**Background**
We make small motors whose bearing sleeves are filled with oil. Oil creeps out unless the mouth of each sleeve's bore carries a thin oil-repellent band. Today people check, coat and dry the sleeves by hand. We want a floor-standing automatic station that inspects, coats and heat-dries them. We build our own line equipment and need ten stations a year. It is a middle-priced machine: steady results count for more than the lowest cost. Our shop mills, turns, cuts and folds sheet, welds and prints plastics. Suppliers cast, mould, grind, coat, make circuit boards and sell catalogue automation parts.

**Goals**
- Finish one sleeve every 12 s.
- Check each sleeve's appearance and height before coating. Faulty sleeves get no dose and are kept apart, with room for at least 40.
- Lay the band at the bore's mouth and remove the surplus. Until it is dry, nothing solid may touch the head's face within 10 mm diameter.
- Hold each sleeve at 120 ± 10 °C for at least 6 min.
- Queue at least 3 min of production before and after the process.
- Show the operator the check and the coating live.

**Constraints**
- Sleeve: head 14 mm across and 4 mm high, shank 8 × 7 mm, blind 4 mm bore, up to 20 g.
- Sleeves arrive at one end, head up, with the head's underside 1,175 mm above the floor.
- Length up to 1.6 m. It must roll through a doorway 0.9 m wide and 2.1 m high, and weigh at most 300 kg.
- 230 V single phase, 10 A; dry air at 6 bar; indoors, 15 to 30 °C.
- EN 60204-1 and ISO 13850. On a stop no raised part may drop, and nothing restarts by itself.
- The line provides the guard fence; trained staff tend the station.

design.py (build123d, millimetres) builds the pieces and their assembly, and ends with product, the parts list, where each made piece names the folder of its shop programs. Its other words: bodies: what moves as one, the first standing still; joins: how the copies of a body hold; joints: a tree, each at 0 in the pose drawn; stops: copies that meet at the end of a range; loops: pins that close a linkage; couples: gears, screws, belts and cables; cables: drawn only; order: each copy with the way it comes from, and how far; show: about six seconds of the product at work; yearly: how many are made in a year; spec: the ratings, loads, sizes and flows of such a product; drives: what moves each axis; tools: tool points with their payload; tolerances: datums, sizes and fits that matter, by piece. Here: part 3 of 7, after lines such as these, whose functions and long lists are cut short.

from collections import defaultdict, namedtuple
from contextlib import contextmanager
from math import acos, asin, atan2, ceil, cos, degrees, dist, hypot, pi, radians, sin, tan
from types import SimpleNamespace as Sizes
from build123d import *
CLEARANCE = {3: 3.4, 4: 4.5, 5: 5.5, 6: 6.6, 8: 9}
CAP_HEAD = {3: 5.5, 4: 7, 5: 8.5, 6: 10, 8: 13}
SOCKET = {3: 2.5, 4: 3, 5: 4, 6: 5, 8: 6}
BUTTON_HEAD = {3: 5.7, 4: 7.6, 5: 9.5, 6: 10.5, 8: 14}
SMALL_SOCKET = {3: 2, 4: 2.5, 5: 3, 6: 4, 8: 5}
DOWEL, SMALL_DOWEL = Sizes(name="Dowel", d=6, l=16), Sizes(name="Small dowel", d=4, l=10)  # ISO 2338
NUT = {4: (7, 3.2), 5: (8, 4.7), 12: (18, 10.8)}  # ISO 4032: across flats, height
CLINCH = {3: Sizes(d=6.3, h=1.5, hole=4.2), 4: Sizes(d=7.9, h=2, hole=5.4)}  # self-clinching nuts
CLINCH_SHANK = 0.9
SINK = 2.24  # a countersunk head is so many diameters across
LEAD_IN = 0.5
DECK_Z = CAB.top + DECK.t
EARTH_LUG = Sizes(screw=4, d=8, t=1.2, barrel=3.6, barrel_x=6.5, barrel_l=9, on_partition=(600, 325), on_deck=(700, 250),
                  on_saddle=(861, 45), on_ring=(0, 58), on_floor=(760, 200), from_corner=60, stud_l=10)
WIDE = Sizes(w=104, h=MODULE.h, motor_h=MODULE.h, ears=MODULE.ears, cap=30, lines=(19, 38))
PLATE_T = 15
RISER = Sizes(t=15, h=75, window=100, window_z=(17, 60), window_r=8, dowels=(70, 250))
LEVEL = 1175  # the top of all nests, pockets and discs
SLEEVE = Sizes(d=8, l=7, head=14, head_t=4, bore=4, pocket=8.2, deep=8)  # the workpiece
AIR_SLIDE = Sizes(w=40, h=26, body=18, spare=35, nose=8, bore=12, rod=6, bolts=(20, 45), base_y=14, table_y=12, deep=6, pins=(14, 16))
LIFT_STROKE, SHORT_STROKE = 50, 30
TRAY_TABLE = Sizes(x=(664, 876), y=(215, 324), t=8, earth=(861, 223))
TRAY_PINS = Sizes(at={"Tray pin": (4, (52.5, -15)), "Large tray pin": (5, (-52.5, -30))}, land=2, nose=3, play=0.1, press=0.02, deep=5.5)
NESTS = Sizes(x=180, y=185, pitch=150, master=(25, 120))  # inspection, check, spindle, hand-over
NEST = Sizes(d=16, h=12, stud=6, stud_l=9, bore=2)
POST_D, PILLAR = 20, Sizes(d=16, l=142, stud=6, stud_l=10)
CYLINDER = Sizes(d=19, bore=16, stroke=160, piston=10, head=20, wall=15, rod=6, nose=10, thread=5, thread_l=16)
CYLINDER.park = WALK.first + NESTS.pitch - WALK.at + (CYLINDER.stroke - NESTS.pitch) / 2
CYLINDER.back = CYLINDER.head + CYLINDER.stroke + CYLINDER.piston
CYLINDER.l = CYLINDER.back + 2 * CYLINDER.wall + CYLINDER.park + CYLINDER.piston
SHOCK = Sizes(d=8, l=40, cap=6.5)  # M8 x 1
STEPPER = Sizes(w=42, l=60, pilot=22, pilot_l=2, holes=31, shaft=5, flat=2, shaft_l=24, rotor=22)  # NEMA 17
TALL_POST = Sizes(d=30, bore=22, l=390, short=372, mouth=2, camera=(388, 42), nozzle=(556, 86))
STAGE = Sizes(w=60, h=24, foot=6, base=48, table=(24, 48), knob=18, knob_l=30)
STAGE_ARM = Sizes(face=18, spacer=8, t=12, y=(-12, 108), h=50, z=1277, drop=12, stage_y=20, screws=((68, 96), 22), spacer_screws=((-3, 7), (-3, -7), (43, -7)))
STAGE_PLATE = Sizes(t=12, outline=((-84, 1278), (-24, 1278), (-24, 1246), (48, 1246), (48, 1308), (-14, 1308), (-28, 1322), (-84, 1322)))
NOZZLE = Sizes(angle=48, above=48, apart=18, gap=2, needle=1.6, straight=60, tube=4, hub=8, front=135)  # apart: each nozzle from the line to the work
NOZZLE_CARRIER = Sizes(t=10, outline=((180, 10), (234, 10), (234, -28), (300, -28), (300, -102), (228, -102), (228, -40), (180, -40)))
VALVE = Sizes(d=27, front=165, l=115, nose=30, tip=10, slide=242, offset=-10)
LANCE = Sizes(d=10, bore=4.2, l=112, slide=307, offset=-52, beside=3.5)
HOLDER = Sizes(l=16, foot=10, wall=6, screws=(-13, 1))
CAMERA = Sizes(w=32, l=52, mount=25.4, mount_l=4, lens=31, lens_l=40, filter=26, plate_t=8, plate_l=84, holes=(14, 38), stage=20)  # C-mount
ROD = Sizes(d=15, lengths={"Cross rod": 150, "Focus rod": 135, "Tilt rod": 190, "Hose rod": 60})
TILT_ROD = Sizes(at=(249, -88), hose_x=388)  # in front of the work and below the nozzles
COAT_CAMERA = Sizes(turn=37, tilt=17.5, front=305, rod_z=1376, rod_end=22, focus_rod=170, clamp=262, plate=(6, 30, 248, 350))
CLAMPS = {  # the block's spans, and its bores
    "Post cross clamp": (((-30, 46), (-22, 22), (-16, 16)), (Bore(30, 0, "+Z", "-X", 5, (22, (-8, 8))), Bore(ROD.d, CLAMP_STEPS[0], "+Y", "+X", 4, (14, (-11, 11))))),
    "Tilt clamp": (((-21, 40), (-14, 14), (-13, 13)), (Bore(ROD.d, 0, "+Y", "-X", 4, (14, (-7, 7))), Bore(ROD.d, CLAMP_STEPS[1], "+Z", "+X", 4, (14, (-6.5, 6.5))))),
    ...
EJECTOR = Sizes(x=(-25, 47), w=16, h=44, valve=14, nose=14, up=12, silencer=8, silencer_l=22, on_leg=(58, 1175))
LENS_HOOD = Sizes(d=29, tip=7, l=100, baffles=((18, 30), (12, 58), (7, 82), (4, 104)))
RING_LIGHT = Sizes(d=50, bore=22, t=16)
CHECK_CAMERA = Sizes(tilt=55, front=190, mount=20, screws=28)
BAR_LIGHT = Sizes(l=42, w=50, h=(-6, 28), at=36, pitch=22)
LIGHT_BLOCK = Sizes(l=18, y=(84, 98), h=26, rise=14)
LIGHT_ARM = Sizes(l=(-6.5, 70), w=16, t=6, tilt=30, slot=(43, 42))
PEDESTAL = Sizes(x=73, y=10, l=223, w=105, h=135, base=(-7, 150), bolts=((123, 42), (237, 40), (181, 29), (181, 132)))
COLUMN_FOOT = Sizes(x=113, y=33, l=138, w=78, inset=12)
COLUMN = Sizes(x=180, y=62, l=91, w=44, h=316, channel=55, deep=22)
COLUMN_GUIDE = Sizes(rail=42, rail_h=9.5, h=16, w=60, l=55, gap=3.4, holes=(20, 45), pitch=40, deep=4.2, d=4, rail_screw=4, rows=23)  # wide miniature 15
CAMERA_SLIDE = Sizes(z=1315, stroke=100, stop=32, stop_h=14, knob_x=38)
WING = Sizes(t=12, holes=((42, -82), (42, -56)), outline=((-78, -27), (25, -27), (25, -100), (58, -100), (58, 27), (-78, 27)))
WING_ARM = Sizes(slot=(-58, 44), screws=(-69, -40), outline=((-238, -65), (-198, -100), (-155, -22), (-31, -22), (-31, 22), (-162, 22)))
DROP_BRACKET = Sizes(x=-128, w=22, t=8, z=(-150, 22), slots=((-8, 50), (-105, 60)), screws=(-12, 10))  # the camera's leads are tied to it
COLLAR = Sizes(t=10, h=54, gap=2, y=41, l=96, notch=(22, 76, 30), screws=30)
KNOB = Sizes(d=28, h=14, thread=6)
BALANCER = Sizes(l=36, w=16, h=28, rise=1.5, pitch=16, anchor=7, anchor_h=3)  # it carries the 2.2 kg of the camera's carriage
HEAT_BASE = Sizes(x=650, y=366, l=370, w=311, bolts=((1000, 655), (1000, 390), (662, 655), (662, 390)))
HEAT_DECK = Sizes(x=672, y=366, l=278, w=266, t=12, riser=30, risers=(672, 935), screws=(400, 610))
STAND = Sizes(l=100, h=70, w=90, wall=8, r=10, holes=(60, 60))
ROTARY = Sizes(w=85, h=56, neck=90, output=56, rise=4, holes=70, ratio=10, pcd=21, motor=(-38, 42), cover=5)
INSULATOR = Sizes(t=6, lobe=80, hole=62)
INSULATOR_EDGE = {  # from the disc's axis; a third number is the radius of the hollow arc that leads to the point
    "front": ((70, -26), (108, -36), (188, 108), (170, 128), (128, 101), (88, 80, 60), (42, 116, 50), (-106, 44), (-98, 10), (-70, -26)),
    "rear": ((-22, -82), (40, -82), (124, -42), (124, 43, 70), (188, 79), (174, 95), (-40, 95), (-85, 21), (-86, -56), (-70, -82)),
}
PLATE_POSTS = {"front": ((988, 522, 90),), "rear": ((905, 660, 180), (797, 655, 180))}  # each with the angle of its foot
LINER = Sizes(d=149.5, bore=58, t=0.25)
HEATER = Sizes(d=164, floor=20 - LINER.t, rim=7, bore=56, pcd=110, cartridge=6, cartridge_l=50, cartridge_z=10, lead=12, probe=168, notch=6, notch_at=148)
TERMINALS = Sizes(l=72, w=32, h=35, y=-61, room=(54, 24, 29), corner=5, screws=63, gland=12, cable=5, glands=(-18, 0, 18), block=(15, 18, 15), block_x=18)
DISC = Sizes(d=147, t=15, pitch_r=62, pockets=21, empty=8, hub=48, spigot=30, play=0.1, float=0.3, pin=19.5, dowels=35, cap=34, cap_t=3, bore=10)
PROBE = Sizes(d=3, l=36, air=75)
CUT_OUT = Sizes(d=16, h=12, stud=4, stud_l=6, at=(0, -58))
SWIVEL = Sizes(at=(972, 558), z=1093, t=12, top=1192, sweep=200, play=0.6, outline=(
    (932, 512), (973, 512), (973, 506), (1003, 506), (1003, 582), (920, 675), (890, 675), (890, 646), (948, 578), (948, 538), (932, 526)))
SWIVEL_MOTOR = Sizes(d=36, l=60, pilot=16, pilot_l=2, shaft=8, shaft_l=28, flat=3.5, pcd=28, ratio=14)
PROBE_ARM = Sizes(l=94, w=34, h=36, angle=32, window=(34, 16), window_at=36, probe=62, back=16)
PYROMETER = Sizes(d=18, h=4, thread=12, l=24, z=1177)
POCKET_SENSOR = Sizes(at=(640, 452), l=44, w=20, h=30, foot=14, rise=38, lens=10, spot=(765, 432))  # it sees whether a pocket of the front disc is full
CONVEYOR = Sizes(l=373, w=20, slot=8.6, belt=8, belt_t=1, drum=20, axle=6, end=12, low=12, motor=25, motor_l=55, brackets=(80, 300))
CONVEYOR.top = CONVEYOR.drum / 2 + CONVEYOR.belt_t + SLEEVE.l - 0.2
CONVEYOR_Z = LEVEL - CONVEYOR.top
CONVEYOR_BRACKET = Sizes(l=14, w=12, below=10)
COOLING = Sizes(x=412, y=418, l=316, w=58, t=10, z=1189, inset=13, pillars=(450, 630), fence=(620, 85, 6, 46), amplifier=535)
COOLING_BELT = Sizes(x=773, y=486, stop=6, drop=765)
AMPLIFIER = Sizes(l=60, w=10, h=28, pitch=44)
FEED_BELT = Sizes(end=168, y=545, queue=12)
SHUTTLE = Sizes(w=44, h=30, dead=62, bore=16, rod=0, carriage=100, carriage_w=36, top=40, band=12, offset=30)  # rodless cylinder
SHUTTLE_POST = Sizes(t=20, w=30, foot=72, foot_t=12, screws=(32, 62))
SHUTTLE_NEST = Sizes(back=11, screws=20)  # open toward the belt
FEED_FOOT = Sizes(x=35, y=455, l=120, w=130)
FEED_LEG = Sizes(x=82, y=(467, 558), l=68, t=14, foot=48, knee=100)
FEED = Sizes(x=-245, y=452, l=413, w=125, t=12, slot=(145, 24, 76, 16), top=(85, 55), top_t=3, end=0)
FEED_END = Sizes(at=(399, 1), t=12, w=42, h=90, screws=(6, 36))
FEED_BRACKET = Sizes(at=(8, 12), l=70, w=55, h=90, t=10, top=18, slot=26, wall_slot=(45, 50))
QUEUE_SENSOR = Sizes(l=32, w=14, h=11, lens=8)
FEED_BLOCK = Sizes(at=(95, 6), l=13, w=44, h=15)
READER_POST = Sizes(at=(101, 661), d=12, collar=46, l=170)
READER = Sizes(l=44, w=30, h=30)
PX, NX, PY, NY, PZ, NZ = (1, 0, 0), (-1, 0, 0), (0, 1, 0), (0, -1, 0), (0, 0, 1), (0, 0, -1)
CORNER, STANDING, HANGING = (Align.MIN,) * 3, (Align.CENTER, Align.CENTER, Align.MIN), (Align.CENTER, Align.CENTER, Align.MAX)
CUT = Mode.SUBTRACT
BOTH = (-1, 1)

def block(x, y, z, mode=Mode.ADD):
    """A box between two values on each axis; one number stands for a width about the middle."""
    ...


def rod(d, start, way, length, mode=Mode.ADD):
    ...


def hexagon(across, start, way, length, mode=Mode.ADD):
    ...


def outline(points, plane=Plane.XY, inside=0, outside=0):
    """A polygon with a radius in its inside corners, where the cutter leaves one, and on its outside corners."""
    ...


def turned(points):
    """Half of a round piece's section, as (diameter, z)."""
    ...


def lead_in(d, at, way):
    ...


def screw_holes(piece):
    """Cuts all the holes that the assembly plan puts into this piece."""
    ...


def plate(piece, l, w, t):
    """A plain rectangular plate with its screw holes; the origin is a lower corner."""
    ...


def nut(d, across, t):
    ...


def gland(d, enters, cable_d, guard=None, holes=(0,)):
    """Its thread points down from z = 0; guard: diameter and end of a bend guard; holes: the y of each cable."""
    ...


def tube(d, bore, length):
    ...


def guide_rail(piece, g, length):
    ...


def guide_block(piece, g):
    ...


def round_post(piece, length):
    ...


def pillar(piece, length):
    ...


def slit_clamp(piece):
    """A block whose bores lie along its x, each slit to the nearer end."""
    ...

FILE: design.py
STAGE_PLATE_X = TALL_POST.nozzle[0] + STAGE_ARM.face - 2 * STAGE.h - 2 * STAGE_PLATE.t


def make_cross_block():
    return slit_clamp("Cross block")


def make_nozzle_carrier():
    d0, y0 = TILT_ROD.at
    with BuildPart() as part:
        extrude(outline([(d0 - d, y - y0) for d, y in NOZZLE_CARRIER.outline], inside=6), NOZZLE_CARRIER.t)
        Hole(ROD.d / 2 + 0.5)
        screw_holes("Nozzle carrier")
    return part.part


NOZZLE_RISE = NOZZLE.above - AIR_SLIDE.h  # from a slide's table to its nozzle's axis


def nozzle_holder(piece, d, beside, rise):
    """Its foot lies on a slide's table, and its eye `beside` the table's middle."""
    h = HOLDER
    half, top, edge = d / 2 + h.wall, rise + d / 2 + h.wall, AIR_SLIDE.w / 2
    eye = [(beside + half, min(rise - half, h.foot)), (beside + half, top), (beside - half, top), (beside - half, h.foot)]
    with BuildPart() as part:
        extrude(outline([(-edge, 0), (edge, 0), *eye, (-edge, h.foot)], Plane.YZ, inside=3), -h.l)
        rod(d + 0.1, (0, beside, rise), NX, h.l, CUT)
        screw_holes(piece)
    return part.part


def make_valve_holder():
    return nozzle_holder("Valve holder", VALVE.d, NOZZLE.apart - VALVE.offset, NOZZLE_RISE)


def make_lance_holder():
    return nozzle_holder("Lance holder", LANCE.d, -NOZZLE.apart - LANCE.offset, NOZZLE_RISE + LANCE.beside)


def make_needle_valve():
    v = VALVE
    with BuildPart() as part:
        revolve(turned([(0, -v.l), (v.d - 4, -v.l), (v.d, 2 - v.l), (v.d, 0), (v.d - 6, 0), (v.d - 6, v.nose / 2), (v.tip, v.nose), (NOZZLE.tube, v.nose), (NOZZLE.tube, v.nose - NOZZLE.hub), (0, v.nose - NOZZLE.hub)]))
    return part.part


def make_suction_lance():
    with BuildPart() as part:
        Cylinder(LANCE.d / 2, LANCE.l, align=HANGING)
        chamfer(part.edges().filter_by(GeomType.CIRCLE), LEAD_IN)
        Hole(LANCE.bore / 2)
        screw_holes("Suction lance")
    return part.part


def make_needle():
    """It is bent toward -x, onto the line to the work."""
    n = NOZZLE
    knee, tip = Vector(0, 0, n.straight), Vector(-n.apart, 0, n.front - SHORT_STROKE - n.gap)
    with BuildPart() as part:
        revolve(turned([(0, -n.hub), (n.tube, -n.hub), (n.tube, n.straight - 12), (n.needle, n.straight - 9), (0, n.straight - 9)]))
        with BuildLine(Plane.XZ) as path:
            FilletPolyline((0, n.straight - 10), (0, knee.Z), (tip.X, tip.Z), radius=10)
        for d, mode in ((n.needle - 0.1, Mode.ADD), (n.needle / 2, CUT)):
            with BuildSketch(Plane.XY.offset(n.straight - 10)):
                Circle(d / 2)
            sweep(path=path.line, mode=mode)
        rod(n.needle / 2, (0, 0, -n.hub), PZ, n.hub + n.straight - 10, CUT)
    return part.part


def make_ejector():
    """The body with its filter bowl and the vacuum switch."""
    e = EJECTOR
    with BuildPart() as part:
        block(e.x, (-e.h / 2, e.up - 10), (0, e.w))
        chamfer(part.edges().filter_by(Axis.Y).group_by(Axis.X)[-1], 3)
        block((e.x[0], e.valve), (0, e.h / 2), (0, e.w))
        block((e.valve - 4, e.valve - 2), e.h, (e.w - 1, e.w), CUT)
        block((e.valve + 3, e.x[1] - 6), (4 - e.h / 2, e.up - 14), (e.w - 1, e.w), CUT)
        block((e.x[0] + 5, e.valve - 8), (e.h / 2 - 1, e.h / 2), (3, e.w - 3), CUT)
        screw_holes("Ejector")
    return part.part


def make_ejector_valve():
    """The nozzle block, with the check valve on its back."""
    e = EJECTOR
    with BuildPart() as part:
        block((e.valve, e.x[1] + 4), (e.up - 10, e.h / 2), (0, e.w))
        block((e.x[1] - 8, e.x[1] + 4), (e.up - 10, e.h / 2 + 3), (0, e.w))
        rod(e.silencer + 4, (e.x[1], e.up, e.w / 2), PX, e.nose)
        for y in (e.up - 4, e.up + 4):
            block((e.valve + 2, e.x[1] - 10), (y - 1, y + 1), (e.w - 1, e.w), CUT)
        screw_holes("Ejector valve")
    return part.part


def make_silencer():
    e = EJECTOR
    with BuildPart() as part:
        revolve(turned([(0, 0), (e.silencer - 2, 0), (e.silencer - 2, 6), (e.silencer + 1, 6), (e.silencer + 1, 11), (e.silencer, 11), (e.silencer - 1, e.silencer_l), (0, e.silencer_l)]))
    return part.part


def make_camera():
    with BuildPart() as part:
        Box(CAMERA.w, CAMERA.w, CAMERA.l, align=STANDING)
        chamfer(part.edges().filter_by(Axis.Z), 3)
        screw_holes("Camera")
    return part.part


def make_lens():
    c = CAMERA
    with BuildPart() as part:
        rings = [p for z in (-30, -20, -10) for p in ((c.lens, z - 1), (c.lens - 2, z - 1), (c.lens - 2, z + 1), (c.lens, z + 1))]
        revolve(turned([(0, 6 - c.lens_l), (c.filter, 6 - c.lens_l), (c.filter, -c.lens_l), (c.lens, -c.lens_l), *rings, (c.lens, 0), (c.mount, 0), (c.mount, c.mount_l), (0, c.mount_l)]))
    return part.part


def make_lens_hood():
    h, spigot = LENS_HOOD, CAMERA.mount_l
    with BuildPart() as part:
        revolve(turned([(0, -h.l), (h.tip, -h.l), (h.d, 0), (CAMERA.filter, 0), (CAMERA.filter, spigot), (0, spigot)]))
        for d, depth in h.baffles:
            rod(d, (0, 0, spigot), NZ, depth, CUT)
    return part.part


def make_ring_light():
    r, c = RING_LIGHT, CAMERA
    with BuildPart() as part:
        revolve(turned([(r.d - 6, -r.t), (r.d, -r.t), (r.d, 0), (c.filter, 0), (c.filter, c.mount_l), (r.bore, c.mount_l), (r.bore, -c.mount_l)]))
    return part.part


def make_camera_plate():
    return plate("Camera plate", CAMERA.plate_t, STAGE.w, CAMERA.plate_l)


def make_camera_strip():
    t, w, low, high = COAT_CAMERA.plate
    return plate("Camera strip", t, w, high - low)


WING_Y = COLUMN.y + COLUMN.w + COLUMN_GUIDE.h


def make_camera_mount():
    with BuildPart() as part:
        block((-CHECK_CAMERA.mount, 0), (WING_Y + 2 * WING.t - NESTS.y, STAGE.w / 2), STAGE.w)
        screw_holes("Camera mount")
    return part.part


def make_bar_light():
    """Its end lies on the arm at z = 0, and it shines along -y."""
    b = BAR_LIGHT
    with BuildPart() as part:
        block(b.l, b.h, (-b.w, 0))
        block(b.l - 8, (b.h[0], b.h[0] + 1), (4 - b.w, -4), CUT)
        for x in (-b.l / 4, 0, b.l / 4):
            block((x - 1, x + 1), (b.h[1] - 1, b.h[1]), (-b.w, 0), CUT)
        rod(3, (4 - b.l / 2, b.h[1] - 4, -b.w), NZ, 20)  # the lead's sleeve
        screw_holes("Bar light")
    return part.part


def make_light_block():
    b = LIGHT_BLOCK
    return plate("Light block", b.l, b.y[1] - b.y[0], b.h)


def make_light_arm():
    a = LIGHT_ARM
    with BuildPart() as part:
        block(a.l, a.w, (0, a.t))
        with BuildSketch(), Locations((a.slot[0], 0)):
            SlotOverall(a.slot[1], CLEARANCE[4])
        extrude(amount=a.t, mode=CUT)
        screw_holes("Light arm")
    return part.part


# ======================================================================================== pieces: inspection column
def make_pedestal_base():
    return plate("Pedestal base", PEDESTAL.l, PEDESTAL.base[1] - PEDESTAL.base[0], PLATE_T)


def make_pedestal_leg():
    return plate("Pedestal leg", PLATE_T, PEDESTAL.w, PEDESTAL.h)


def make_pedestal_top():
    return plate("Pedestal top", PEDESTAL.l, PEDESTAL.w, PLATE_T)


def make_column_foot():
    return plate("Column foot", COLUMN_FOOT.l, COLUMN_FOOT.w, PLATE_T)


def make_column():
    c = COLUMN
    with BuildPart() as part:
        block(c.l, (0, c.w), (0, c.h))
        block(c.channel, (0, c.deep), (0, c.h), CUT)
        screw_holes("Column")
    return part.part


def make_column_rail():
    return guide_rail("Column rail", COLUMN_GUIDE, COLUMN_GUIDE.l + CAMERA_SLIDE.stroke)


def make_column_guide_block():
    return guide_block("Column guide block", COLUMN_GUIDE)


def make_column_stop():
    with BuildPart() as part:
        Box(CAMERA_SLIDE.stop, COLUMN_GUIDE.rail + 12, CAMERA_SLIDE.stop_h, align=STANDING)
        screw_holes("Column stop")
    return part.part


def make_balancer():
    b = BALANCER
    with BuildPart() as part:
        Box(b.h, b.l, b.w, align=STANDING)
        fillet(part.edges().filter_by(Axis.Z), 5)
        screw_holes("Balancer")
    return part.part


def make_wire_anchor():
    with BuildPart() as part:
        hexagon(BALANCER.anchor, (0, 0, 0), PZ, BALANCER.anchor_h)
        rod(4, (0, 0, 0), NZ, 8)
    return part.part


def make_camera_wing():
    with BuildPart() as part:
        extrude(outline(WING.outline, inside=6), WING.t)
        with Locations(*WING.holes):
            Hole(CLEARANCE[5] / 2)
        screw_holes("Camera wing")
    return part.part


def make_wing_arm():
    a = WING_ARM
    with BuildPart() as part:
        extrude(outline(a.outline, inside=6), WING.t)
        with BuildSketch(), Locations((a.slot[0], 0)):
            SlotOverall(a.slot[1], CLEARANCE[5])
        extrude(amount=WING.t, mode=CUT)
        screw_holes("Wing arm")
    return part.part


def make_drop_bracket():
    b = DROP_BRACKET
    with BuildPart() as part:
        block(b.w, b.z, (0, b.t))
        with BuildSketch():
            for middle, length in b.slots:
                with Locations((0, middle)):
                    SlotOverall(length, CLEARANCE[5], rotation=90)
        extrude(amount=b.t, mode=CUT)
    return part.part


def make_collar_side():
    return plate("Collar side", COLLAR.t, WING_Y - COLLAR.y, COLLAR.h)


def make_collar_front():
    c, (x0, x1, high) = COLLAR, COLLAR.notch
    with BuildPart() as part:
        extrude(outline([(0, 0), (x0, 0), (x0, high), (x1, high), (x1, 0), (c.l, 0), (c.l, c.h), (0, c.h)], Plane.XZ, inside=4), -c.t)
        screw_holes("Collar front")
    return part.part


KNOB_L = COLUMN_GUIDE.h + WING.t + 7


def make_clamp_knob():
    with BuildPart() as part:
        Cylinder(KNOB.d / 2, KNOB.h, align=STANDING)
        with PolarLocations(KNOB.d / 2 + 2, 6):
            Hole(5)
        rod(KNOB.thread, (0, 0, 0), NZ, KNOB_L)
    return part.part


# ======================================================================================== pieces: heating
HEAT_Z = DECK_Z + PLATE_T
HEAT_DECK_Z = HEAT_Z + HEAT_DECK.riser + HEAT_DECK.t

INSULATOR_Z = HEAT_DECK_Z + PILLAR.l
OUTPUT_Z = HEAT_DECK_Z + STAND.h + ROTARY.h + ROTARY.rise


def make_heating_base():
    return plate("Heating base", HEAT_BASE.l, HEAT_BASE.w, PLATE_T)


def make_heating_riser():
    d = HEAT_DECK
    with BuildPart() as part:
        Box(RISER.t, d.w, d.riser, align=CORNER)
        with BuildSketch(Plane.YZ), Locations((sum(d.screws) / 2 - d.y, d.riser / 2)):
            SlotOverall(RISER.window + 20, d.riser / 2)
        extrude(amount=RISER.t, mode=CUT)
        screw_holes("Heating riser")
    return part.part


def make_heating_deck():
    return plate("Heating deck", HEAT_DECK.l, HEAT_DECK.w, HEAT_DECK.t)


def make_stage_stand():
    s = STAND
    with BuildPart() as part:
        with BuildSketch(Plane.XZ):
            RectangleRounded(s.l, s.h, s.r)
            RectangleRounded(s.l - 2 * s.wall, s.h - 2 * s.wall, s.r - s.wall, mode=CUT)
        extrude(amount=s.w / 2, both=True)
        screw_holes("Stage stand")
    return part.part


def make_rotary_case():
    r = ROTARY
    with BuildPart() as part:
        block((-r.w / 2, r.neck), r.w, (0, r.h))
        block((r.neck, r.neck + STEPPER.w), r.motor, (r.h - r.cover, r.h))
        for side in BOTH:
            for z in WIDE.lines:
                block((-r.w / 2, r.neck), (side * (r.w / 2 - 1), side * r.w / 2), (z - 1, z + 1), CUT)
        revolve(turned([(0, 0), (DISC.bore, 0), (DISC.bore, 13.95), (40.1, 13.95), (40.1, 20.05), (30.1, 20.05), (30.1, r.h - 8.05), (r.output + 0.1, r.h - 8.05), (r.output + 0.1, r.h), (0, r.h)]), mode=CUT)
        screw_holes("Rotary case")
    return part.part


def make_rotary_output():
    r = ROTARY
    with BuildPart() as part:
        revolve(turned([(DISC.bore, 14), (40, 14), (40, 20), (30, 20), (30, r.h - 8), (r.output, r.h - 8), (r.output, r.h + r.rise), (DISC.bore, r.h + r.rise)]))
        screw_holes("Rotary output")
    return part.part


def make_rotary_motor():
    """It lies across the table's neck; its belt and the table's gearing are not drawn"""
    r = ROTARY
    with BuildPart() as part:
        block((r.neck, r.neck + STEPPER.w), r.motor, (r.h - r.cover - STEPPER.w, r.h - r.cover))
        chamfer(part.edges().filter_by(Axis.Y).group_by(Axis.Z)[0], 3)
    return part.part


def insulator(piece, which):
    edge = INSULATOR_EDGE[which]
    with BuildPart() as part:
        with BuildSketch():
            with BuildLine():
                for start, (*end, radius) in zip(edge[-1:] + edge, (at if len(at) == 3 else (*at, 0) for at in edge)):
                    RadiusArc(start[:2], tuple(end), radius) if radius else Line(start[:2], tuple(end))
            make_face()
            if which == "front":
                Circle(INSULATOR.lobe)
        extrude(amount=INSULATOR.t)
        Hole(INSULATOR.hole / 2)
        with Locations(CUT_OUT.at, EARTH_LUG.on_ring):
            Hole(CUT_OUT.d / 2 + 2)
        screw_holes(piece)
    return part.part


def make_front_insulator():
    return insulator("Front insulator", "front")


def make_rear_insulator():
    return insulator("Rear insulator", "rear")


HEATER_H = LEVEL - INSULATOR_Z - INSULATOR.t


def make_heater_ring():
    h = HEATER
    with BuildPart() as part:
        revolve(turned([(h.bore, 0), (h.d, 0), (h.d, HEATER_H), (h.d - 2 * h.rim, HEATER_H), (h.d - 2 * h.rim, h.floor), (h.bore, h.floor)]))
        with Locations(Rot(0, 0, h.notch_at)), Locations((h.d / 2, 0, HEATER_H)):
            Box(4 * h.rim, h.notch, h.notch, align=HANGING, mode=CUT)
        screw_holes("Heater ring")
    return part.part


def make_cartridge_heater():
    with BuildPart() as part:
        Cylinder(HEATER.cartridge / 2, HEATER.cartridge_l - 2, align=HANGING)
        rod(HEATER.cartridge + 3, (0, 0, 0), PZ, HEATER.lead + 4)  # a closed elbow, from which the armoured lead leaves
        rod(HEATER.cartridge, (0, 0, HEATER.lead), PX, HEATER.lead)
    return part.part


def make_disc_liner():
    return tube(LINER.d, LINER.bore, LINER.t)


def make_terminal_cover():
    t = TERMINALS
    with BuildPart() as part:
        Box(t.l, t.w, t.h, align=HANGING)
        with BuildSketch():
            RectangleRounded(*t.room[:2], t.corner)
        extrude(amount=-t.room[2], mode=CUT)
        screw_holes("Terminal cover")
    return part.part


def make_terminal_block():
    l, w, h = TERMINALS.block
    with BuildPart() as part:
        Box(l, w, h, align=HANGING)
        for side in BOTH:
            rod(3.5, (-l / 2, side * w / 3, -h / 2), PX, l, CUT)
        screw_holes("Terminal block")
    return part.part


def make_terminal_gland():
    t = TERMINALS
    return gland(t.gland, t.h - t.room[2], t.cable)


def make_thermal_cut_out():
    with BuildPart() as part:
        Cylinder(CUT_OUT.d / 2, CUT_OUT.h, align=STANDING)
        rod(CUT_OUT.stud, (0, 0, 0), NZ, CUT_OUT.stud_l)
    return part.part


def probe(length):
    with BuildPart() as part:
        rod(PROBE.d, (0, 0, -6), PZ, length + 6)
        hexagon(5, (0, 0, 0), PZ, 2.5)
    return part.part


def make_ring_thermocouple():
    return probe(PROBE.l)


def make_air_thermocouple():
    return probe(PROBE.air)


def make_disc_hub():
    d, spigot = DISC, DISC.spigot - DISC.play
    shoulder, top = LEVEL - d.t - d.float - OUTPUT_Z, LEVEL + d.float - OUTPUT_Z
    with BuildPart() as part:
        revolve(turned([(d.bore, 0), (d.hub, 0), (d.hub, shoulder), (spigot, shoulder), (spigot, top - LEAD_IN), (spigot - 1, top), (d.bore, top)]))
        screw_holes("Disc hub")
    return part.part


def make_pocket_disc():
    d = DISC
    with BuildPart() as part:
        Cylinder(d.d / 2, d.t, align=STANDING)
        Hole(d.spigot / 2)
        lead_in(d.spigot, (0, 0, 0), NZ)
        with Locations((0, 0, d.t)), PolarLocations(d.pitch_r, d.pockets):
            Cylinder(SLEEVE.pocket / 2, SLEEVE.deep, align=HANGING, mode=CUT)
            Cone(SLEEVE.pocket / 2, SLEEVE.pocket / 2 + LEAD_IN, LEAD_IN, align=HANGING, mode=CUT)
        screw_holes("Pocket disc")
    return part.part


def make_disc_cap():
    with BuildPart() as part:
        Cylinder(DISC.cap / 2, DISC.cap_t, align=STANDING)
        Hole(DISC.bore / 2)
        screw_holes("Disc cap")
    return part.part


def make_plate_post():
    return round_post("Plate post", INSULATOR_Z - HEAT_Z)


def make_swivel_bracket():
    s = SWIVEL
    with BuildPart() as part:
        extrude(outline([(x - s.at[0], y - s.at[1]) for x, y in s.outline], inside=5), s.t)
        Hole(SWIVEL_MOTOR.pilot / 2)
        for (x, y, _), play in ((PLATE_POSTS["front"][0], 0.1), (PLATE_POSTS["rear"][0], s.play)):
            with Locations((x - s.at[0], y - s.at[1])):
                Hole((POST_D + play) / 2)
        screw_holes("Swivel bracket")
    return part.part


def make_swivel_motor():
    m = SWIVEL_MOTOR
    with BuildPart() as part:
        revolve(turned([(0, -m.l), (m.d, -m.l), (m.d, 6 - m.l), (m.d - 4, 6 - m.l), (m.d - 4, -m.l / 2), (m.d, -m.l / 2), (m.d, 0), (m.pilot, 0), (m.pilot, m.pilot_l),
                        (m.shaft + 0.1, m.pilot_l), (m.shaft + 0.1, -9.95), (m.pilot + 0.1, -9.95), (m.pilot + 0.1, -16.05), (0, -16.05)]))
        screw_holes("Swivel motor")
    return part.part


def make_swivel_output():
    m = SWIVEL_MOTOR
    with BuildPart() as part:
        revolve(turned([(0, -16), (m.pilot, -16), (m.pilot, -10), (m.shaft, -10), (m.shaft, m.shaft_l - LEAD_IN), (m.shaft - 1, m.shaft_l), (0, m.shaft_l)]))
        block((m.flat, m.shaft), m.shaft, (SWIVEL.t + 2, m.shaft_l), CUT)
    return part.part


SWIVEL_SHAFT_Z = SWIVEL.z + SWIVEL.t + 2


def make_swivel_shaft():
    return round_post("Swivel shaft", SWIVEL.top - SWIVEL_SHAFT_Z)


def make_probe_arm():
    a = PROBE_ARM
    with BuildPart() as part:
        block((-a.back, a.l - a.back), a.w, (0, a.h))
        chamfer(part.edges().filter_by(Axis.Z), 4)
        Hole(POST_D / 2 + 0.05)
        with BuildSketch(Plane.XY.shift_origin((a.window_at, 0, 0))):
            RectangleRounded(*a.window, 7)
        extrude(amount=a.h, mode=CUT)
        screw_holes("Probe arm")
    return part.part


def make_pyrometer():
    p = PYROMETER
    with BuildPart() as part:
        revolve(turned([(0, -p.l), (p.thread, -p.l), (p.thread, 0), (p.d, 0), (p.d, p.h), (p.d - 6, p.h), (p.d - 6, p.h - 1), (0, p.h - 1)]))
    return part.part


def make_pocket_sensor():
    """It stands tilted on a swivel foot, with its window toward the disc."""
    p = POCKET_SENSOR
    sight = Vector(*p.spot, LEVEL) - Vector(*p.at, COOLING.z + COOLING.t + p.rise)
    with BuildPart() as part:
        rod(NEST.stud, (0, 0, 0), NZ, NEST.stud_l)
        rod(p.foot, (0, 0, 0), PZ, p.rise - 5)
        with Locations(Location(Plane((0, 0, p.rise), x_dir=sight.cross(Vector(PZ)), z_dir=sight))):
            Box(p.l, p.h, p.w)
            with GridLocations(p.l - 8, p.h - 8, 2, 2):
                Hole(1.6)
            with Locations((0, 0, p.w / 2)):
                Cylinder(p.lens / 2, 2, mode=CUT)
            with Locations((-p.l / 4, 0, -p.w / 2)):
                Box(p.l / 2, p.h - 14, p.w)
    return part.part


# ======================================================================================== pieces: shelves on the operator's side
def make_conveyor_frame():
    c, r = CONVEYOR, CONVEYOR.drum / 2
    with BuildPart() as part:
        block((0, c.l), c.w, (-c.low, c.top))
        block((0, c.l), c.slot, (-c.low, c.top), CUT)
        block((c.end + r + 1, c.l - c.end - r - 1), c.slot, (1 - r, r))  # the bed that the belt slides on
        rod(c.motor, (c.l - c.end - 1, c.w / 2, 0), PY, c.motor_l)
        for x in (c.end, c.l - c.end):
            rod(c.axle + 0.1, (x, -c.w / 2, 0), PY, c.w, CUT)
        screw_holes("Conveyor frame")
    return part.part


def make_conveyor_drum():
    c = CONVEYOR
    with BuildPart() as part:
        Cylinder(c.drum / 2, c.slot - 0.2)
        Cylinder(c.axle / 2, c.w - 0.4)
    return part.part


def make_conveyor_belt():
    c = CONVEYOR
    with BuildPart() as part:
        with BuildSketch(Plane.XZ):
            SlotCenterToCenter(c.l - 2 * c.end, c.drum + 2 * c.belt_t)
            SlotCenterToCenter(c.l - 2 * c.end, c.drum, mode=CUT)
        extrude(amount=c.belt / 2, both=True)
    return part.part


BRACKET_RISE = COOLING.z - CONVEYOR_Z  # from the drums' axis to the face that the bracket is screwed to
FEED_Z = CONVEYOR_Z - BRACKET_RISE - FEED.top_t  # the top of the feed shelf


def make_conveyor_bracket():
    b = CONVEYOR_BRACKET
    with BuildPart() as part:
        block(b.l, b.w, (0, BRACKET_RISE + b.below))
        screw_holes("Conveyor bracket")
    return part.part


def make_belt_stop():
    return plate("Belt stop", COOLING_BELT.stop, CONVEYOR.w, COOLING_BELT.stop)


def make_shuttle_body():
    """y runs with the stroke, from the carriage's middle at the inspection end."""
    s, stroke = SHUTTLE, FEED_BELT.y - NESTS.y
    way = (-s.carriage / 2, stroke + s.carriage / 2)
    with BuildPart() as part:
        block(s.w, (-s.dead, stroke + s.dead), (0, s.h))
        block(s.band, way, (s.h / 2, s.h), CUT)
        rod(s.bore, (0, way[0], s.h / 2), PY, way[1] - way[0], CUT)
        for side in BOTH:  # grooves for the reed switches
            block((side * (s.w / 2 - 2), side * s.w / 2), way, (s.h / 2 - 2, s.h / 2 + 2), CUT)
        screw_holes("Shuttle body")
    return part.part


def make_shuttle_carriage():
    s = SHUTTLE
    with BuildPart() as part:
        block(s.carriage_w, s.carriage, (s.h + 0.05, s.top))
        block(s.band - 0.1, s.carriage, (s.h / 2, s.top))
        rod(s.bore - 0.1, (0, -s.carriage / 2, s.h / 2), PY, s.carriage)
        screw_holes("Shuttle carriage")
    return part.part


def make_shuttle_post():
    p, high = SHUTTLE_POST, LEVEL - NEST.h - DECK_Z - SHUTTLE.top
    with BuildPart() as part:
        extrude(outline([(-p.w / 2, 0), (p.foot, 0), (p.foot, p.foot_t), (p.w / 2, p.foot_t), (p.w / 2, high), (-p.w / 2, high)], Plane.YZ, inside=6), p.t / 2, both=True)
        screw_holes("Shuttle post")
    return part.part


def make_shuttle_nest():
    n = SHUTTLE_NEST
    with BuildPart() as part:
        block((-n.back, SHUTTLE_POST.t / 2), SHUTTLE_POST.w, (0, NEST.h))
        with BuildSketch(Plane.XY.offset(NEST.h)):
            Circle(SLEEVE.pocket / 2)
            Polygon((0, SLEEVE.pocket / 2), (-n.back, SLEEVE.pocket / 2 + LEAD_IN), (-n.back, -SLEEVE.pocket / 2 - LEAD_IN), (0, -SLEEVE.pocket / 2), align=None)
        extrude(amount=-SLEEVE.deep, mode=CUT)
        screw_holes("Shuttle nest")
    return part.part


def make_shelf_pillar():
    return pillar("Shelf pillar", COOLING.z - DECK_Z)


def make_cooling_shelf():
    return plate("Cooling shelf", COOLING.l, COOLING.w, COOLING.t)


def make_shelf_fence():
    return plate("Shelf fence", *COOLING.fence[1:])


def make_fibre_amplifier():
    a = AMPLIFIER
    with BuildPart() as part:
        Box(a.l, a.w, a.h, align=STANDING)
        block(a.l / 2, a.w - 4, (a.h - 1, a.h), CUT)
        screw_holes("Fibre amplifier")
    return part.part


def make_feed_foot():
    return plate("Feed foot", FEED_FOOT.l, FEED_FOOT.w, PLATE_T)


def make_feed_leg():
    g, high = FEED_LEG, FEED_Z - FEED.t - DECK_Z - PLATE_T
    with BuildPart() as part:
        extrude(outline([(g.l - g.foot, 0), (g.l, 0), (g.l, high), (0, high), (0, g.knee), (g.l - g.foot, g.knee)], Plane.XZ, inside=6), -g.t)
        screw_holes("Feed leg")
    return part.part


def make_feed_shelf():
    with BuildPart() as part:
        Box(FEED.l, FEED.w, FEED.t, align=CORNER)
        with BuildSketch(Plane.XY.shift_origin((*FEED.slot[:2], 0))):
            SlotOverall(*FEED.slot[2:])
        extrude(amount=FEED.t, mode=CUT)
        screw_holes("Feed shelf")
    return part.part


def make_feed_bed():
    return plate("Feed bed", FEED.l - FEED.top[0] - FEED.end, FEED.w - FEED.top[1], FEED.top_t)


def make_feed_end_plate():
    return plate("Feed end plate", FEED_END.t, FEED_END.w, FEED_END.h)


def feed_bracket_slots():
    """By the side that they open to: the centres of each slot's ends."""
    b, (middle, length) = FEED_BRACKET, FEED_BRACKET.wall_slot
    rows = [b.l / 2 + side * b.t for side in BOTH]
    return {"-Z": [[Vector(x, b.w / 2 - 4 + end * (b.slot - CLEARANCE[5]) / 2, 0) for end in BOTH] for x in rows],
            "+Y": [[Vector(x, b.w, middle + b.t + end * (length - CLEARANCE[5]) / 2) for end in BOTH] for x in rows]}


def make_feed_bracket(slotted=True):
    b = FEED_BRACKET
    with BuildPart() as part:
        extrude(outline([(0, 0), (b.w, 0), (b.w, b.h), (b.w - b.top, b.h), (0, b.t)], Plane.YZ), b.l)
        extrude(outline([(b.t, b.t), (b.l - b.t, b.t), (b.l - b.t, 2 * b.h), (b.t, 2 * b.h)], Plane.XZ, outside=6), b.t - b.w, mode=CUT)
        for slots, way in zip(feed_bracket_slots().values(), (NZ, PY) * slotted):
            for start, end in slots:
                with BuildSketch(Plane((start + end) / 2, end - start, way)):
                    SlotCenterToCenter((end - start).length, CLEARANCE[5])
                extrude(amount=-b.t, mode=CUT)
        screw_holes("Feed bracket")
    return part.part


def make_feed_stop():
    return plate("Feed stop", FEED_BLOCK.l, FEED_BLOCK.w, FEED_BLOCK.h)


def make_queue_sensor():
    s = QUEUE_SENSOR
    with BuildPart() as part:
        Box(s.l, s.w, s.h, align=STANDING)
        rod(s.lens, (-s.l / 4, 0, s.h), NZ, 1, CUT)
        screw_holes("Queue sensor")
    return part.part


def make_reader_post():
    p = READER_POST
    with BuildPart() as part:
        revolve(turned([(0, 0), (POST_D - 1, 0), (POST_D, LEAD_IN), (POST_D, p.collar), (p.d, p.collar), (p.d, p.l), (0, p.l)]))
        screw_holes("Reader post")
    return part.part


def make_code_reader():
    with BuildPart() as part:
        Box(READER.l, READER.w, READER.h, align=STANDING)
        rod(NEST.stud, (0, 0, 0), NZ, NEST.stud_l)
        block(READER.l - 12, (-READER.w / 2, 1 - READER.w / 2), (6, READER.h - 6), CUT)
    return part.part


# ======================================================================================== pieces: screws, nuts and pins
def make_screw(head, d, length):
    """The face that bears on the work is z = 0 (the top of a countersunk or set screw), and the shank points down."""
    tip = [(0, -length), (0.8 * d, -length), (d, 0.1 * d - length)]
    crown, top, key = {
        "cap": ([(d, 0), (CAP_HEAD[d], 0), (CAP_HEAD[d], 0.9 * d), (0.9 * CAP_HEAD[d], d)], d, SOCKET[d]),
        "button": ([(d, 0), (BUTTON_HEAD[d], 0), (BUTTON_HEAD[d], 0.1 * d), (0.75 * BUTTON_HEAD[d], 0.38 * d), (0.8 * d, 0.55 * d)], 0.55 * d, SMALL_SOCKET[d]),
        "countersunk": ([(d, (1 - SINK) * d / 2), (SINK * d, 0)], 0, SMALL_SOCKET[d]),
        "set": ([(d, 0)], 0, d / 2),
    }[head]
    with BuildPart() as part:
        revolve(turned([*tip, *crown, (0, top)]))
        hexagon(key, (0, 0, top), NZ, 0.45 * d, CUT)
    return part.part


def clinch_nut(d):
    """The sheet's back is z = 0."""
    c = CLINCH[d]
    with BuildPart() as part:
        revolve(turned([(d, -CLINCH_SHANK), (c.hole, -CLINCH_SHANK), (c.hole, 0), (c.d, 0), (c.d, c.h), (d, c.h)]))
    return part.part


def make_clinch_nut_m3():
    return clinch_nut(3)


def make_clinch_nut_m4():
    return clinch_nut(4)


def make_nut_m4():
    return nut(4, *NUT[4])


def make_nut_m5():
    return nut(5, *NUT[5])


def make_nut_m12():
    return nut(12, *NUT[12])


def make_shock_nut():
    return nut(SHOCK.d, 13, 4)


def make_nose_nut():
    return nut(CYLINDER.nose, 16, 5)


def dowel(d, length):
    with BuildPart() as part:
        Cylinder(d / 2, length, align=STANDING)
        chamfer(part.edges().filter_by(GeomType.CIRCLE), d / 10)
    return part.part


def make_dowel():
    return dowel(DOWEL.d, DOWEL.l)


def make_small_dowel():
    return dowel(SMALL_DOWEL.d, SMALL_DOWEL.l)


def locating_pin(piece):
    """A short land under a tapered nose, so that a tilted tray does not wedge."""
    p, (d, _) = TRAY_PINS, TRAY_PINS.at[piece]
    land, ground = TRAY_TABLE.t + p.land, d + p.press
    with BuildPart() as part:
        revolve(turned([(0, 0), (d - 0.8, 0), (ground, 0.4), (ground, land), (d - 2.4, land + p.nose), (0, land + p.nose)]))
    return part.part


def make_tray_pin():
    return locating_pin("Tray pin")


def make_large_tray_pin():
    return locating_pin("Large tray pin")


# ======================================================================================== what is made and what is bought
PLATE_ALLOY, PROFILE_ALLOY, SHEET_STEEL = "aluminium 6061-T6", "aluminium 6063-T6", "steel DC01"
CLEAR, GREY, BLACK, DARK = "aluminium", "#b4b4b4 paint", "black paint", "#7d7d7d paint"
MADE = {  # by material and finish
    (PROFILE_ALLOY, CLEAR): (
        "Short rail", "Long rail", "Corner post", "Hinge post", "Divider", "Cross rail", "Mast", "Monitor arm", "Stage stand", "Tall post", "Nozzle post"),
    (PLATE_ALLOY, CLEAR): (
        "Left-hand corner plate", "Right-hand corner plate", "Hinge bar", "Handle bar", "Monitor plate",
        "Riser", "Upright", "Gantry beam", "Lead boom", "Chain ledge", "Head plate", "Pick arm", "Pick reach", "Hose bracket",
        "Bridge leg", "Bridge plate", "Transfer carrier", "Lift plate", "Transfer arm", "Saddle", "Saddle foot", "Tray table", "Tray", "Tower bracket",
        "Beam leg", "Top post", "Top plate", "Sensor frame", "Bearing spacer", "Beam carriage", "Beam wall", "Walking beam", "Spindle plate", "Spindle leg",
        "Spindle housing", "Sensor stand", "Reservoir bracket", "Post clamp", "Stage arm", "Stage spacer", "Stage adapter", "Stage plate", *CLAMPS,
        "Nozzle carrier", "Valve holder", "Lance holder", "Camera plate", "Camera strip", "Camera mount", "Column stop",
        "Camera wing", "Wing arm", "Drop bracket", "Light block", "Light arm", "Collar side", "Collar front",
        "Heating riser", "Heater ring", "Fibre holder", "Swivel bracket", "Swivel shaft", "Probe arm", "Feed foot", "Feed leg", "Feed end plate",
        "Feed bracket", "Feed stop", "Conveyor bracket", "Belt stop", "Shuttle post", "Nest post", "Plate post", "Reader post", "Pillar", "Shelf pillar"),
    (PLATE_ALLOY, DARK): ("Deck", "Gantry base", "Coating base", "Pedestal base", "Heating base", "Heating deck", "Cooling shelf"),
    (PLATE_ALLOY, "dark grey anodised aluminium"): ("Pocket disc",),
    (PLATE_ALLOY, "#8585b5 paint"): ("Pedestal leg", "Pedestal top", "Column foot", "Column"),
    (PLATE_ALLOY, "#a5b070 paint"): ("Feed shelf", "Feed bed"),
    (PLATE_ALLOY, BLACK): ("Shelf fence",),
    (PLATE_ALLOY, "#1f8a94 paint"): ("Suction lance",),
    ("aluminium 5052-H32", CLEAR): ("Spindle hood", "Hood front", "Cable duct", "Hose strip"),
    (SHEET_STEEL, GREY): ("End panel", "Left panel", "Rear panel", "Vent panel", "Control panel", "Air panel", "Door", "Chain shelf", "Chain arm"),
    ("galvanised steel DX51D", "zinc steel"): ("Floor sheet", "Partition"),
    ("stainless steel 304", "stainless steel"): ("Chain tongue",),
    ("stainless steel 303", "stainless steel"): ("Spindle shaft", *ROD.lengths),
    ("brass C360", "brass"): ("Nest", "Shuttle nest", "Disc cap"),
    ("acetal (POM)", "#c8741e plastic"): ("Left jaw", "Right jaw"),
    ("acetal (POM)", "#c8c8c8 plastic"): ("Pick tip",),
    ("phenolic laminate", "#96623c plastic"): ("Front insulator", "Rear insulator", "Disc hub", "Terminal cover"),
    ("PC V0", "clear"): ("Vent guard",),
    ("FR4", "green plastic"): ("Valve board",),
}

STEEL, ZINC, LIGHT, CASE = ("steel", "steel"), ("steel", "zinc steel"), ("aluminium", CLEAR), ("ABS", "#b4b4b4 plastic")
BLACK_METAL, BLACK_CASE, RUBBER = ("aluminium", BLACK), ("PA6", "black plastic"), ("rubber", "black rubber")
TEAL_CASE, BLUE_CASE, BRASS = ("ABS", "#2a7f8a plastic"), ("ABS", "#5a6482 plastic"), ("brass", "brass")
CHAIN = ("PA6", "#a0a0a0 plastic")
BOUGHT = {  # the name that it is sold by: its pieces, each with (material, finish) and grams
    "levelling castor 100 kg, 64 mm wheel, with M12 thread for its foot": {"Castor fork": (ZINC, 950), "Castor wheel": (("PA6", "#9a9a9a plastic"), 65)},
    "levelling foot M12 x 60, 45 mm pad": {"Levelling foot": (ZINC, 150)},
    "clip-in panel block for slot 8, M5": {"Panel block": (("zinc", "zinc steel"), 30)},
    "hammer nut for slot 8, M5": {"Hammer nut M5": (ZINC, 3)},
    "hammer nut for slot 8, M6": {"Hammer nut M6": (ZINC, 3)},
    "die-cast gusset 48 x 28 for slot 8": {"Gusset": (LIGHT, 45)},
    "die-cast door hinge 62 x 56": {"Hinge post leaf": (LIGHT, 35), "Hinge door leaf": (LIGHT, 28)},
    "bow handle 118 mm, M5": {"Handle": (LIGHT, 35)},
    "magnetic door catch 40 N with safety contact 24 V": {"Door catch": (BLUE_CASE, 90)},
    "cable bushing 36 mm for a 20 mm plate": {"Deck grommet": (RUBBER, 8)},
    "rubber grommet 36 mm": {"Partition grommet": (RUBBER, 3)},
    "cable bushing 16 mm for a 15 mm plate": {"Union bush": (RUBBER, 2)},
    "STUD M4x10": {"Earth stud": (("steel", GREY), 1)},
    "hexagon standoff M4 x 10, tapped through": {"Guard standoff": (ZINC, 2)},
    "cable bushing 9 mm for a 10 mm plate": {"Hose bush": (RUBBER, 1)},
    "earth lug M4, angled, with toothed lock washer": {"Earth lug": (("copper", "nickel"), 1)},
    "mounting rail TH 35-7.5, 270 long": {"DIN rail": (ZINC, 90)},
    "motion controller PLC 24 V, 8 pulse axes, 32 in, 32 out, RS-485, with rail clip": {"Controller": (CASE, 650)},
    "PLC module 24 V, two 4-20 mA and two type K inputs, with rail clip": {"Analogue module": (CASE, 120)},
    "PLC module 24 V, 32 inputs and eight 0.5 A outputs, with rail clip": {"Input module": (CASE, 130)},
    "safety relay 24 V, two channels, monitored manual reset, seven 6 A contacts, with rail clip": {"Safety relay": (("ABS", "yellow plastic"), 350)},
    "temperature controller 24 V, type K input, RS-485, with rail clip": {"Temperature controller": (CASE, 150)},
    "terminal strip 32 ways with earth and fuse terminals, 2.5 mm2, with rail clip": {"Terminal strip": (CASE, 250)},
    "solid-state relay 230 V 10 A with heat sink and rail clip": {"Heater relay": (BLACK_CASE, 200)},
    "contactor 230 V 12 A, 24 V coil, mirror contact, with rail clip": {"Contactor": (CASE, 350)},
    "power supply 230 V to 24 V 10 A, with rail clip": {"Power supply": (LIGHT, 950)},
    "circuit breaker with residual-current trip 230 V 10 A, with rail clip": {"Breaker": (CASE, 220)},
    "servo drive 230 V 100 W, 3.3 A peak, two-channel safe torque off": {"Servo drive": (TEAL_CASE, 800)},
    "stepper drive 24 V 2 A": {"Stepper drive": (TEAL_CASE, 250)},
    "mains filter 230 V 10 A": {"Mains filter": (ZINC, 450)},
    "fanless vision computer 230 V 150 W with powered USB-C and Ethernet ports": {"Computer": (BLACK_METAL, 4200)},
    "dispense controller 24 V with pressure regulator": {"Dispense controller": (CASE, 1500)},
    "LED light controller 24 V, four channels": {"Light controller": (BLACK_METAL, 600)},
    "manifold with five 5/3 closed-centre, two 5/2, two 3/2 and, on a supply of their own, two latching 3/2 solenoid valves 24 V 1 W, with throttles": {"Valve manifold": (LIGHT, 1250)},
    "lockable 3/2 shut-off valve G1/4 that vents": {"Shut-off valve": (LIGHT, 180)},
    "two-channel 3/2 dump and soft-start valve G1/4, monitored, 24 V 2 x 2 W": {"Dump valve": (LIGHT, 600)},
    "two vacuum ejectors in a bank, each with latching supply valve and vacuum switch 24 V": {"Ejector bank": (CASE, 350)},
    "vacuum drain separator with bowl and wall bracket": {"Waste trap": (CASE, 120)},
    "hexagon standoff M3 x 10, male and female": {"Board standoff": (BRASS, 2)},
    "fan 92 x 25, 24 V 2 W": {"Fan frame": (BLACK_CASE, 65), "Fan impeller": (BLACK_CASE, 30)},
    "emergency stop button 22 mm, two NC contacts 24 V": {"Emergency stop": (("PA6", "red plastic"), 70)},
    "push button 22 mm, NO 24 V": {"Start button": (("PA6", "green plastic"), 40)},
    "push button 22 mm, NC 24 V": {"Stop button": (BLACK_CASE, 40)},
    "push button 22 mm, blue, NO 24 V": {"Reset button": (("PA6", "blue plastic"), 40)},
    "main switch 22 mm, two poles 230 V 16 A": {"Main switch": (("PA6", "red plastic"), 110)},
    "cable gland M20 with strain relief": {"Mains gland": (BLACK_CASE, 12)},
    "panel nut M22 x 1": {"Button nut": (BLACK_CASE, 2)},
    "gland nut M20 x 1.5": {"Gland nut": (BLACK_CASE, 2)},
    "air pressure regulator 0.5 to 7 bar, panel mount": {"Regulator": (BLACK_CASE, 170)},
    "regulator ring nut M28 x 1": {"Regulator nut": (("PA6", "#a5a070 plastic"), 2)},
    "square panel pressure gauge 10 bar": {"Gauge case": (("ABS", "#a5a070 plastic"), 35), "Gauge dial": (CASE, 1)},
    "bulkhead push-in fitting 6 mm, M12 x 1": {"Air inlet": (("brass", "nickel"), 18)},
    "bulkhead nut M12 x 1": {"Air inlet nut": (("brass", "nickel"), 3)},
    "17 inch monitor, powered by USB-C, 20 V 20 W, VESA 100 with brass inserts": {"Monitor": (("ABS", "#9c9c9c plastic"), 3000)},
    "cable gland M16 with bend guard": {"Motor gland": (CASE, 9)},
    "cable gland M16 with strain relief": {"Side gland": (CASE, 6)},
    "cable gland M20 with strain relief and a sealing insert for two cables of 5 to 6 mm": {"Twin gland": (CASE, 12)},
    "heat-resistant cable gland M12 with strain relief": {"Terminal gland": (("brass", "nickel"), 10)},
    "wide miniature linear guide, size 12, rail tapped from below": {
        "Support rail": (STEEL, 300), "Beam rail": (STEEL, 315), "Guide block": (STEEL, 85)},
    "wide miniature linear guide, size 15, rail tapped from below": {"Column rail": (STEEL, 445), "Column guide block": (STEEL, 150)},
    "BEARING 6900": {"Spindle bearing inner": (STEEL, 3), "Spindle bearing outer": (STEEL, 6)},
    "bearing lock nut M10 x 1": {"Spindle nut": (STEEL, 3)},
    "ball screw actuator 58 mm wide, stroke 250, lead 10, with 100 W servo motor 230 V, encoder, home and limit switch": {
        "Transfer module": (LIGHT, 2500), "Transfer slider": (LIGHT, 330)},
    "low ball screw actuator 58 mm wide, stroke 300, lead 10, with 100 W servo motor 230 V, encoder, home and limit switch": {
        "Gantry module": (LIGHT, 2300), "Gantry slider": (LIGHT, 290)},
    "ball screw actuator 104 mm wide, stroke 150, lead 10, with 100 W servo motor 230 V, encoder, home and limit switch": {
        "Tray X module": (LIGHT, 3300), "Tray X slider": (LIGHT, 330)},
    "ball screw actuator 104 mm wide, stroke 140, lead 10, with 100 W servo motor 230 V, encoder, home and limit switch": {
        "Tray Y module": (LIGHT, 2600), "Tray Y slider": (LIGHT, 330)},
    "slide table air cylinder, 12 mm bore, 50 mm stroke, with end lock, pilot check valve, throttles and reed switches": {"Lift body": (LIGHT, 190), "Lift table": (LIGHT, 110)},
    "slide table air cylinder, 12 mm bore, 30 mm stroke, with end lock, pilot check valve, throttles and reed switches": {"Short slide body": (LIGHT, 150), "Short slide table": (LIGHT, 85)},
    "parallel gripper air cylinder, 8 mm bore, 13 mm stroke, spring opened, with reed switch": {"Gripper body": (LIGHT, 45), "Gripper slider": (STEEL, 12)},
    "three-position air cylinder 16 x 160 with its middle position at 130, and three reed switches": {
        "Cylinder barrel": (("stainless steel", "stainless steel"), 165), "Cylinder rod": (STEEL, 58), "Park piston": (STEEL, 20)},
    "floating joint M5": {"Floating joint": (ZINC, 20)},
    "cylinder nose nut M10 x 1": {"Nose nut": (ZINC, 6)},
    "shock absorber M8 x 1 with stop collar": {"Shock absorber": (STEEL, 15)},
    "ISO4035 M8x1": {"Shock nut": (ZINC, 3)},
    "CLINCH M3": {"Clinch nut M3": (ZINC, 0.3)},
    "CLINCH M4": {"Clinch nut M4": (ZINC, 0.6)},
    "ISO4032 M4": {"Nut M4": (ZINC, 1)},
    "ISO4032 M5": {"Nut M5": (ZINC, 1)},
    "ISO4032 M12": {"Nut M12": (ZINC, 16)},
    "ISO2338 6x16": {"Dowel": (STEEL, 4)},
    "ISO2338 4x10": {"Small dowel": (STEEL, 1)},
    "ground locating pin 4 r6 x 13 with a tapered nose": {"Tray pin": (STEEL, 1)},
    "ground locating pin 5 r6 x 13 with a tapered nose": {"Large tray pin": (STEEL, 2)},
    "flanged shaft support 20 mm with clamp": {"Post foot": (LIGHT, 45)},
    "flanged shaft support 30 mm with clamp": {"Tall post foot": (LIGHT, 100)},
    "cable chain 45 x 25, R43, with end brackets": {f"Tray X chain {part}": (CHAIN, 17) for part in ("link", "anchor", "shoe")},
    "cable chain 26 x 18, R22, with end brackets and brass inserts": {f"Tray Y chain {part}": (CHAIN, 3) for part in ("link", "anchor", "shoe")},
    "cable chain 26 x 20, R27, with end brackets": {f"Gantry chain {part}": (CHAIN, 5) for part in ("link", "anchor", "shoe")},
    "push-in fitting 4 mm, M5": {"Air fitting": (("brass", "nickel"), 4)},
    "laser profile sensor 24 V, 130 mm": {"Height sensor": (("aluminium", "#464646 paint"), 260)},
    "vacuum pad stem M8 with buffer and barb": {"Buffer stem": (("brass", "nickel"), 36)},
    "short vacuum pad stem M8 with buffer and barb": {"Short stem": (("brass", "nickel"), 14)},
    "bearing sleeve 8 x 11, the workpiece": {"Sleeve": (("brass", "#d9822b paint"), 7)},
    "signal tower 45 mm on a pole, three LED lamps 24 V 3 W": {
        "Tower pole": (LIGHT, 120), "Tower base": (CASE, 110), "Green lamp": (("PC", "#5a7d1e plastic"), 40),
        "Yellow lamp": (("PC", "#e6dc00 plastic"), 40), "Red lamp": (("PC", "#c00c0c plastic"), 40), "Tower cap": (CASE, 15)},
    "stepper motor NEMA 17 x 60, 24 V 1.7 A, 0.6 N m": {"Stepper case": (BLACK_METAL, 380), "Stepper rotor": (STEEL, 100)},
    "timing pulley GT2, 30 teeth, 5 mm bore": {"Motor pulley": (LIGHT, 9)},
    "timing pulley GT2, 30 teeth, 8 mm bore": {"Spindle pulley": (LIGHT, 8)},
    "timing belt GT2 200 x 6": {"Spindle belt": (RUBBER, 2)},
    "rotary union for vacuum, rotor-mounted, M5, with torque flange": {"Union body": (LIGHT, 22), "Union rotor": (STEEL, 6)},
    "photoelectric sensor 24 V": {"Part sensor": (BLACK_CASE, 12)},
    "syringe barrel 20 ml with cap": {"Reservoir": (CASE, 25)},
    "micrometer stage 60 x 60 with lock, black": {"Nozzle stage": (BLACK_METAL, 250)},
    "micrometer stage 60 x 60 with lock, clear": {"Focus stage": (LIGHT, 250)},
    "needle dispensing valve, air operated": {"Needle valve": (BLACK_METAL, 210)},
    "angled dispensing needle 1.5 mm on a 4 mm tube": {"Needle": (("stainless steel", "stainless steel"), 8)},
    "vacuum ejector with check valve and vacuum switch 24 V": {"Ejector": (BLUE_CASE, 45), "Ejector valve": (("PA6", "#464646 plastic"), 25)},
    "sintered silencer M6": {"Silencer": (("brass", "#d9822b paint"), 6)},
    "industrial camera 5 megapixels, C-mount, powered by Ethernet, 48 V 3 W": {"Camera": (BLACK_METAL, 130)},
    "macro lens, C-mount": {"Lens": (BLACK_METAL, 85)},
    "coaxial light cone 24 V 2 W, M26 x 0.5": {"Lens hood": (LIGHT, 35)},
    "LED ring light 50 mm, 24 V 3 W, M26 x 0.5": {"Ring light": (BLACK_METAL, 45)},
    "LED bar light 50 mm, 24 V 4 W": {"Bar light": (BLACK_METAL, 110)},
    "star knob with M6 x 35 stud": {"Clamp knob": (BLACK_CASE, 15)},
    "constant-force spring balancer 21 N, 150 mm of wire": {"Balancer": (BLACK_CASE, 45)},
    "wire end with M4 stud": {"Wire anchor": (ZINC, 2)},
    "hollow rotary table 85 mm: 10 to 1 reducer with home sensor and stepper motor 24 V 1.7 A": {
        "Rotary case": (LIGHT, 1050), "Rotary output": (STEEL, 350), "Rotary motor": (BLACK_METAL, 490)},
    "cartridge heater 6 x 48, 230 V 100 W, with elbow and armoured lead": {"Cartridge heater": (("stainless steel", "stainless steel"), 14)},
    "PTFE glass cloth washer 149.5 x 58 x 0.25, 260 C": {"Disc liner": (("PTFE", "#96623c plastic"), 7)},
    "ceramic terminal block, two ways, 250 V 10 A": {"Terminal block": (("ceramic", "white plastic"), 10)},
    "thermal cut-out 150 C, 230 V 10 A, M4 stud": {"Thermal cut-out": (("ceramic", "white plastic"), 6)},
    "type K thermocouple 3 x 36, M3": {"Ring thermocouple": (("stainless steel", "stainless steel"), 3)},
    "type K thermocouple 3 x 75, M3": {"Air thermocouple": (("stainless steel", "stainless steel"), 5)},
    "infrared thermometer 24 V, 4-20 mA, M12 x 1": {"Pyrometer": (BLACK_METAL, 25)},
    "laser distance switch 24 V on a swivel foot": {"Pocket sensor": (LIGHT, 110)},
    "geared stepper motor 36 mm, 14 to 1, 24 V 0.8 A, 1 N m, with home switch": {"Swivel motor": (LIGHT, 230), "Swivel output": (STEEL, 25)},
    "miniature belt conveyor 8 x 373 with side guides and gear motor 24 V 0.3 A, 0.1 m/s": {
        "Conveyor frame": (BLACK_METAL, 620), "Conveyor drum": (STEEL, 24), "Conveyor belt": (RUBBER, 8)},
    "guided rodless air cylinder 16 x 360 with air cushions, stop screws and reed switches": {"Shuttle body": (LIGHT, 950), "Shuttle carriage": (LIGHT, 170)},
    "diffuse light switch 24 V": {"Queue sensor": (BLACK_CASE, 10)},
    "fibre sensor amplifier 24 V": {"Fibre amplifier": (("ABS", "#b41414 plastic"), 25)},
    "diffuse fibre head M3 with 2 m of fibre": {"Fibre head": (("stainless steel", "stainless steel"), 1)},
    "code reader 24 V": {"Code reader": (CASE, 60)},
}
PIECES = {}
for (_material, _finish), _names in MADE.items():
    for _name in _names:
        PIECES[_name] = {"folder": _name.lower().replace(" ", "_").replace("-", "_"), "material": _material, "finish": _finish}
for _sold_as, _parts in BOUGHT.items():
    for _name, ((_material, _finish), _grams) in _parts.items():
        PIECES[_name] = {"bought": _sold_as, "material": _material, "finish": _finish, "grams": _grams}
PIECES["Sleeve"]["prop"] = True

# ======================================================================================== assembly plan: aids
# The plan below lays each copy in its place, fastens it, and so records the holes, bodies, joins and order.
Copy = namedtuple("Copy", "name piece at")
PLACES, BODIES, JOINS, ORDER, JOINTS, STOPS, COUPLES, DRIVES, TOOLS, LOOPS = defaultdict(list), {"cabinet": []}, [], [], [], [], [], [], [], []
NOW = Sizes(base=Location(), body="cabinet", steps=ORDER)


def numbers(vector):
    return [round(value, 4) + 0 for value in vector]


def point(at):
    """A point of the present frame, in the product's frame."""
    return (NOW.base * Pos(Vector(at))).position


def heading(way):
    return point(way) - NOW.base.position


@contextmanager
def within(base=Location(), body=None):
    """What follows is placed in this frame, and moves with this body."""
    before = NOW.base, NOW.body
    NOW.base, NOW.body = NOW.base * base, body or NOW.body
    yield
    NOW.base, NOW.body = before
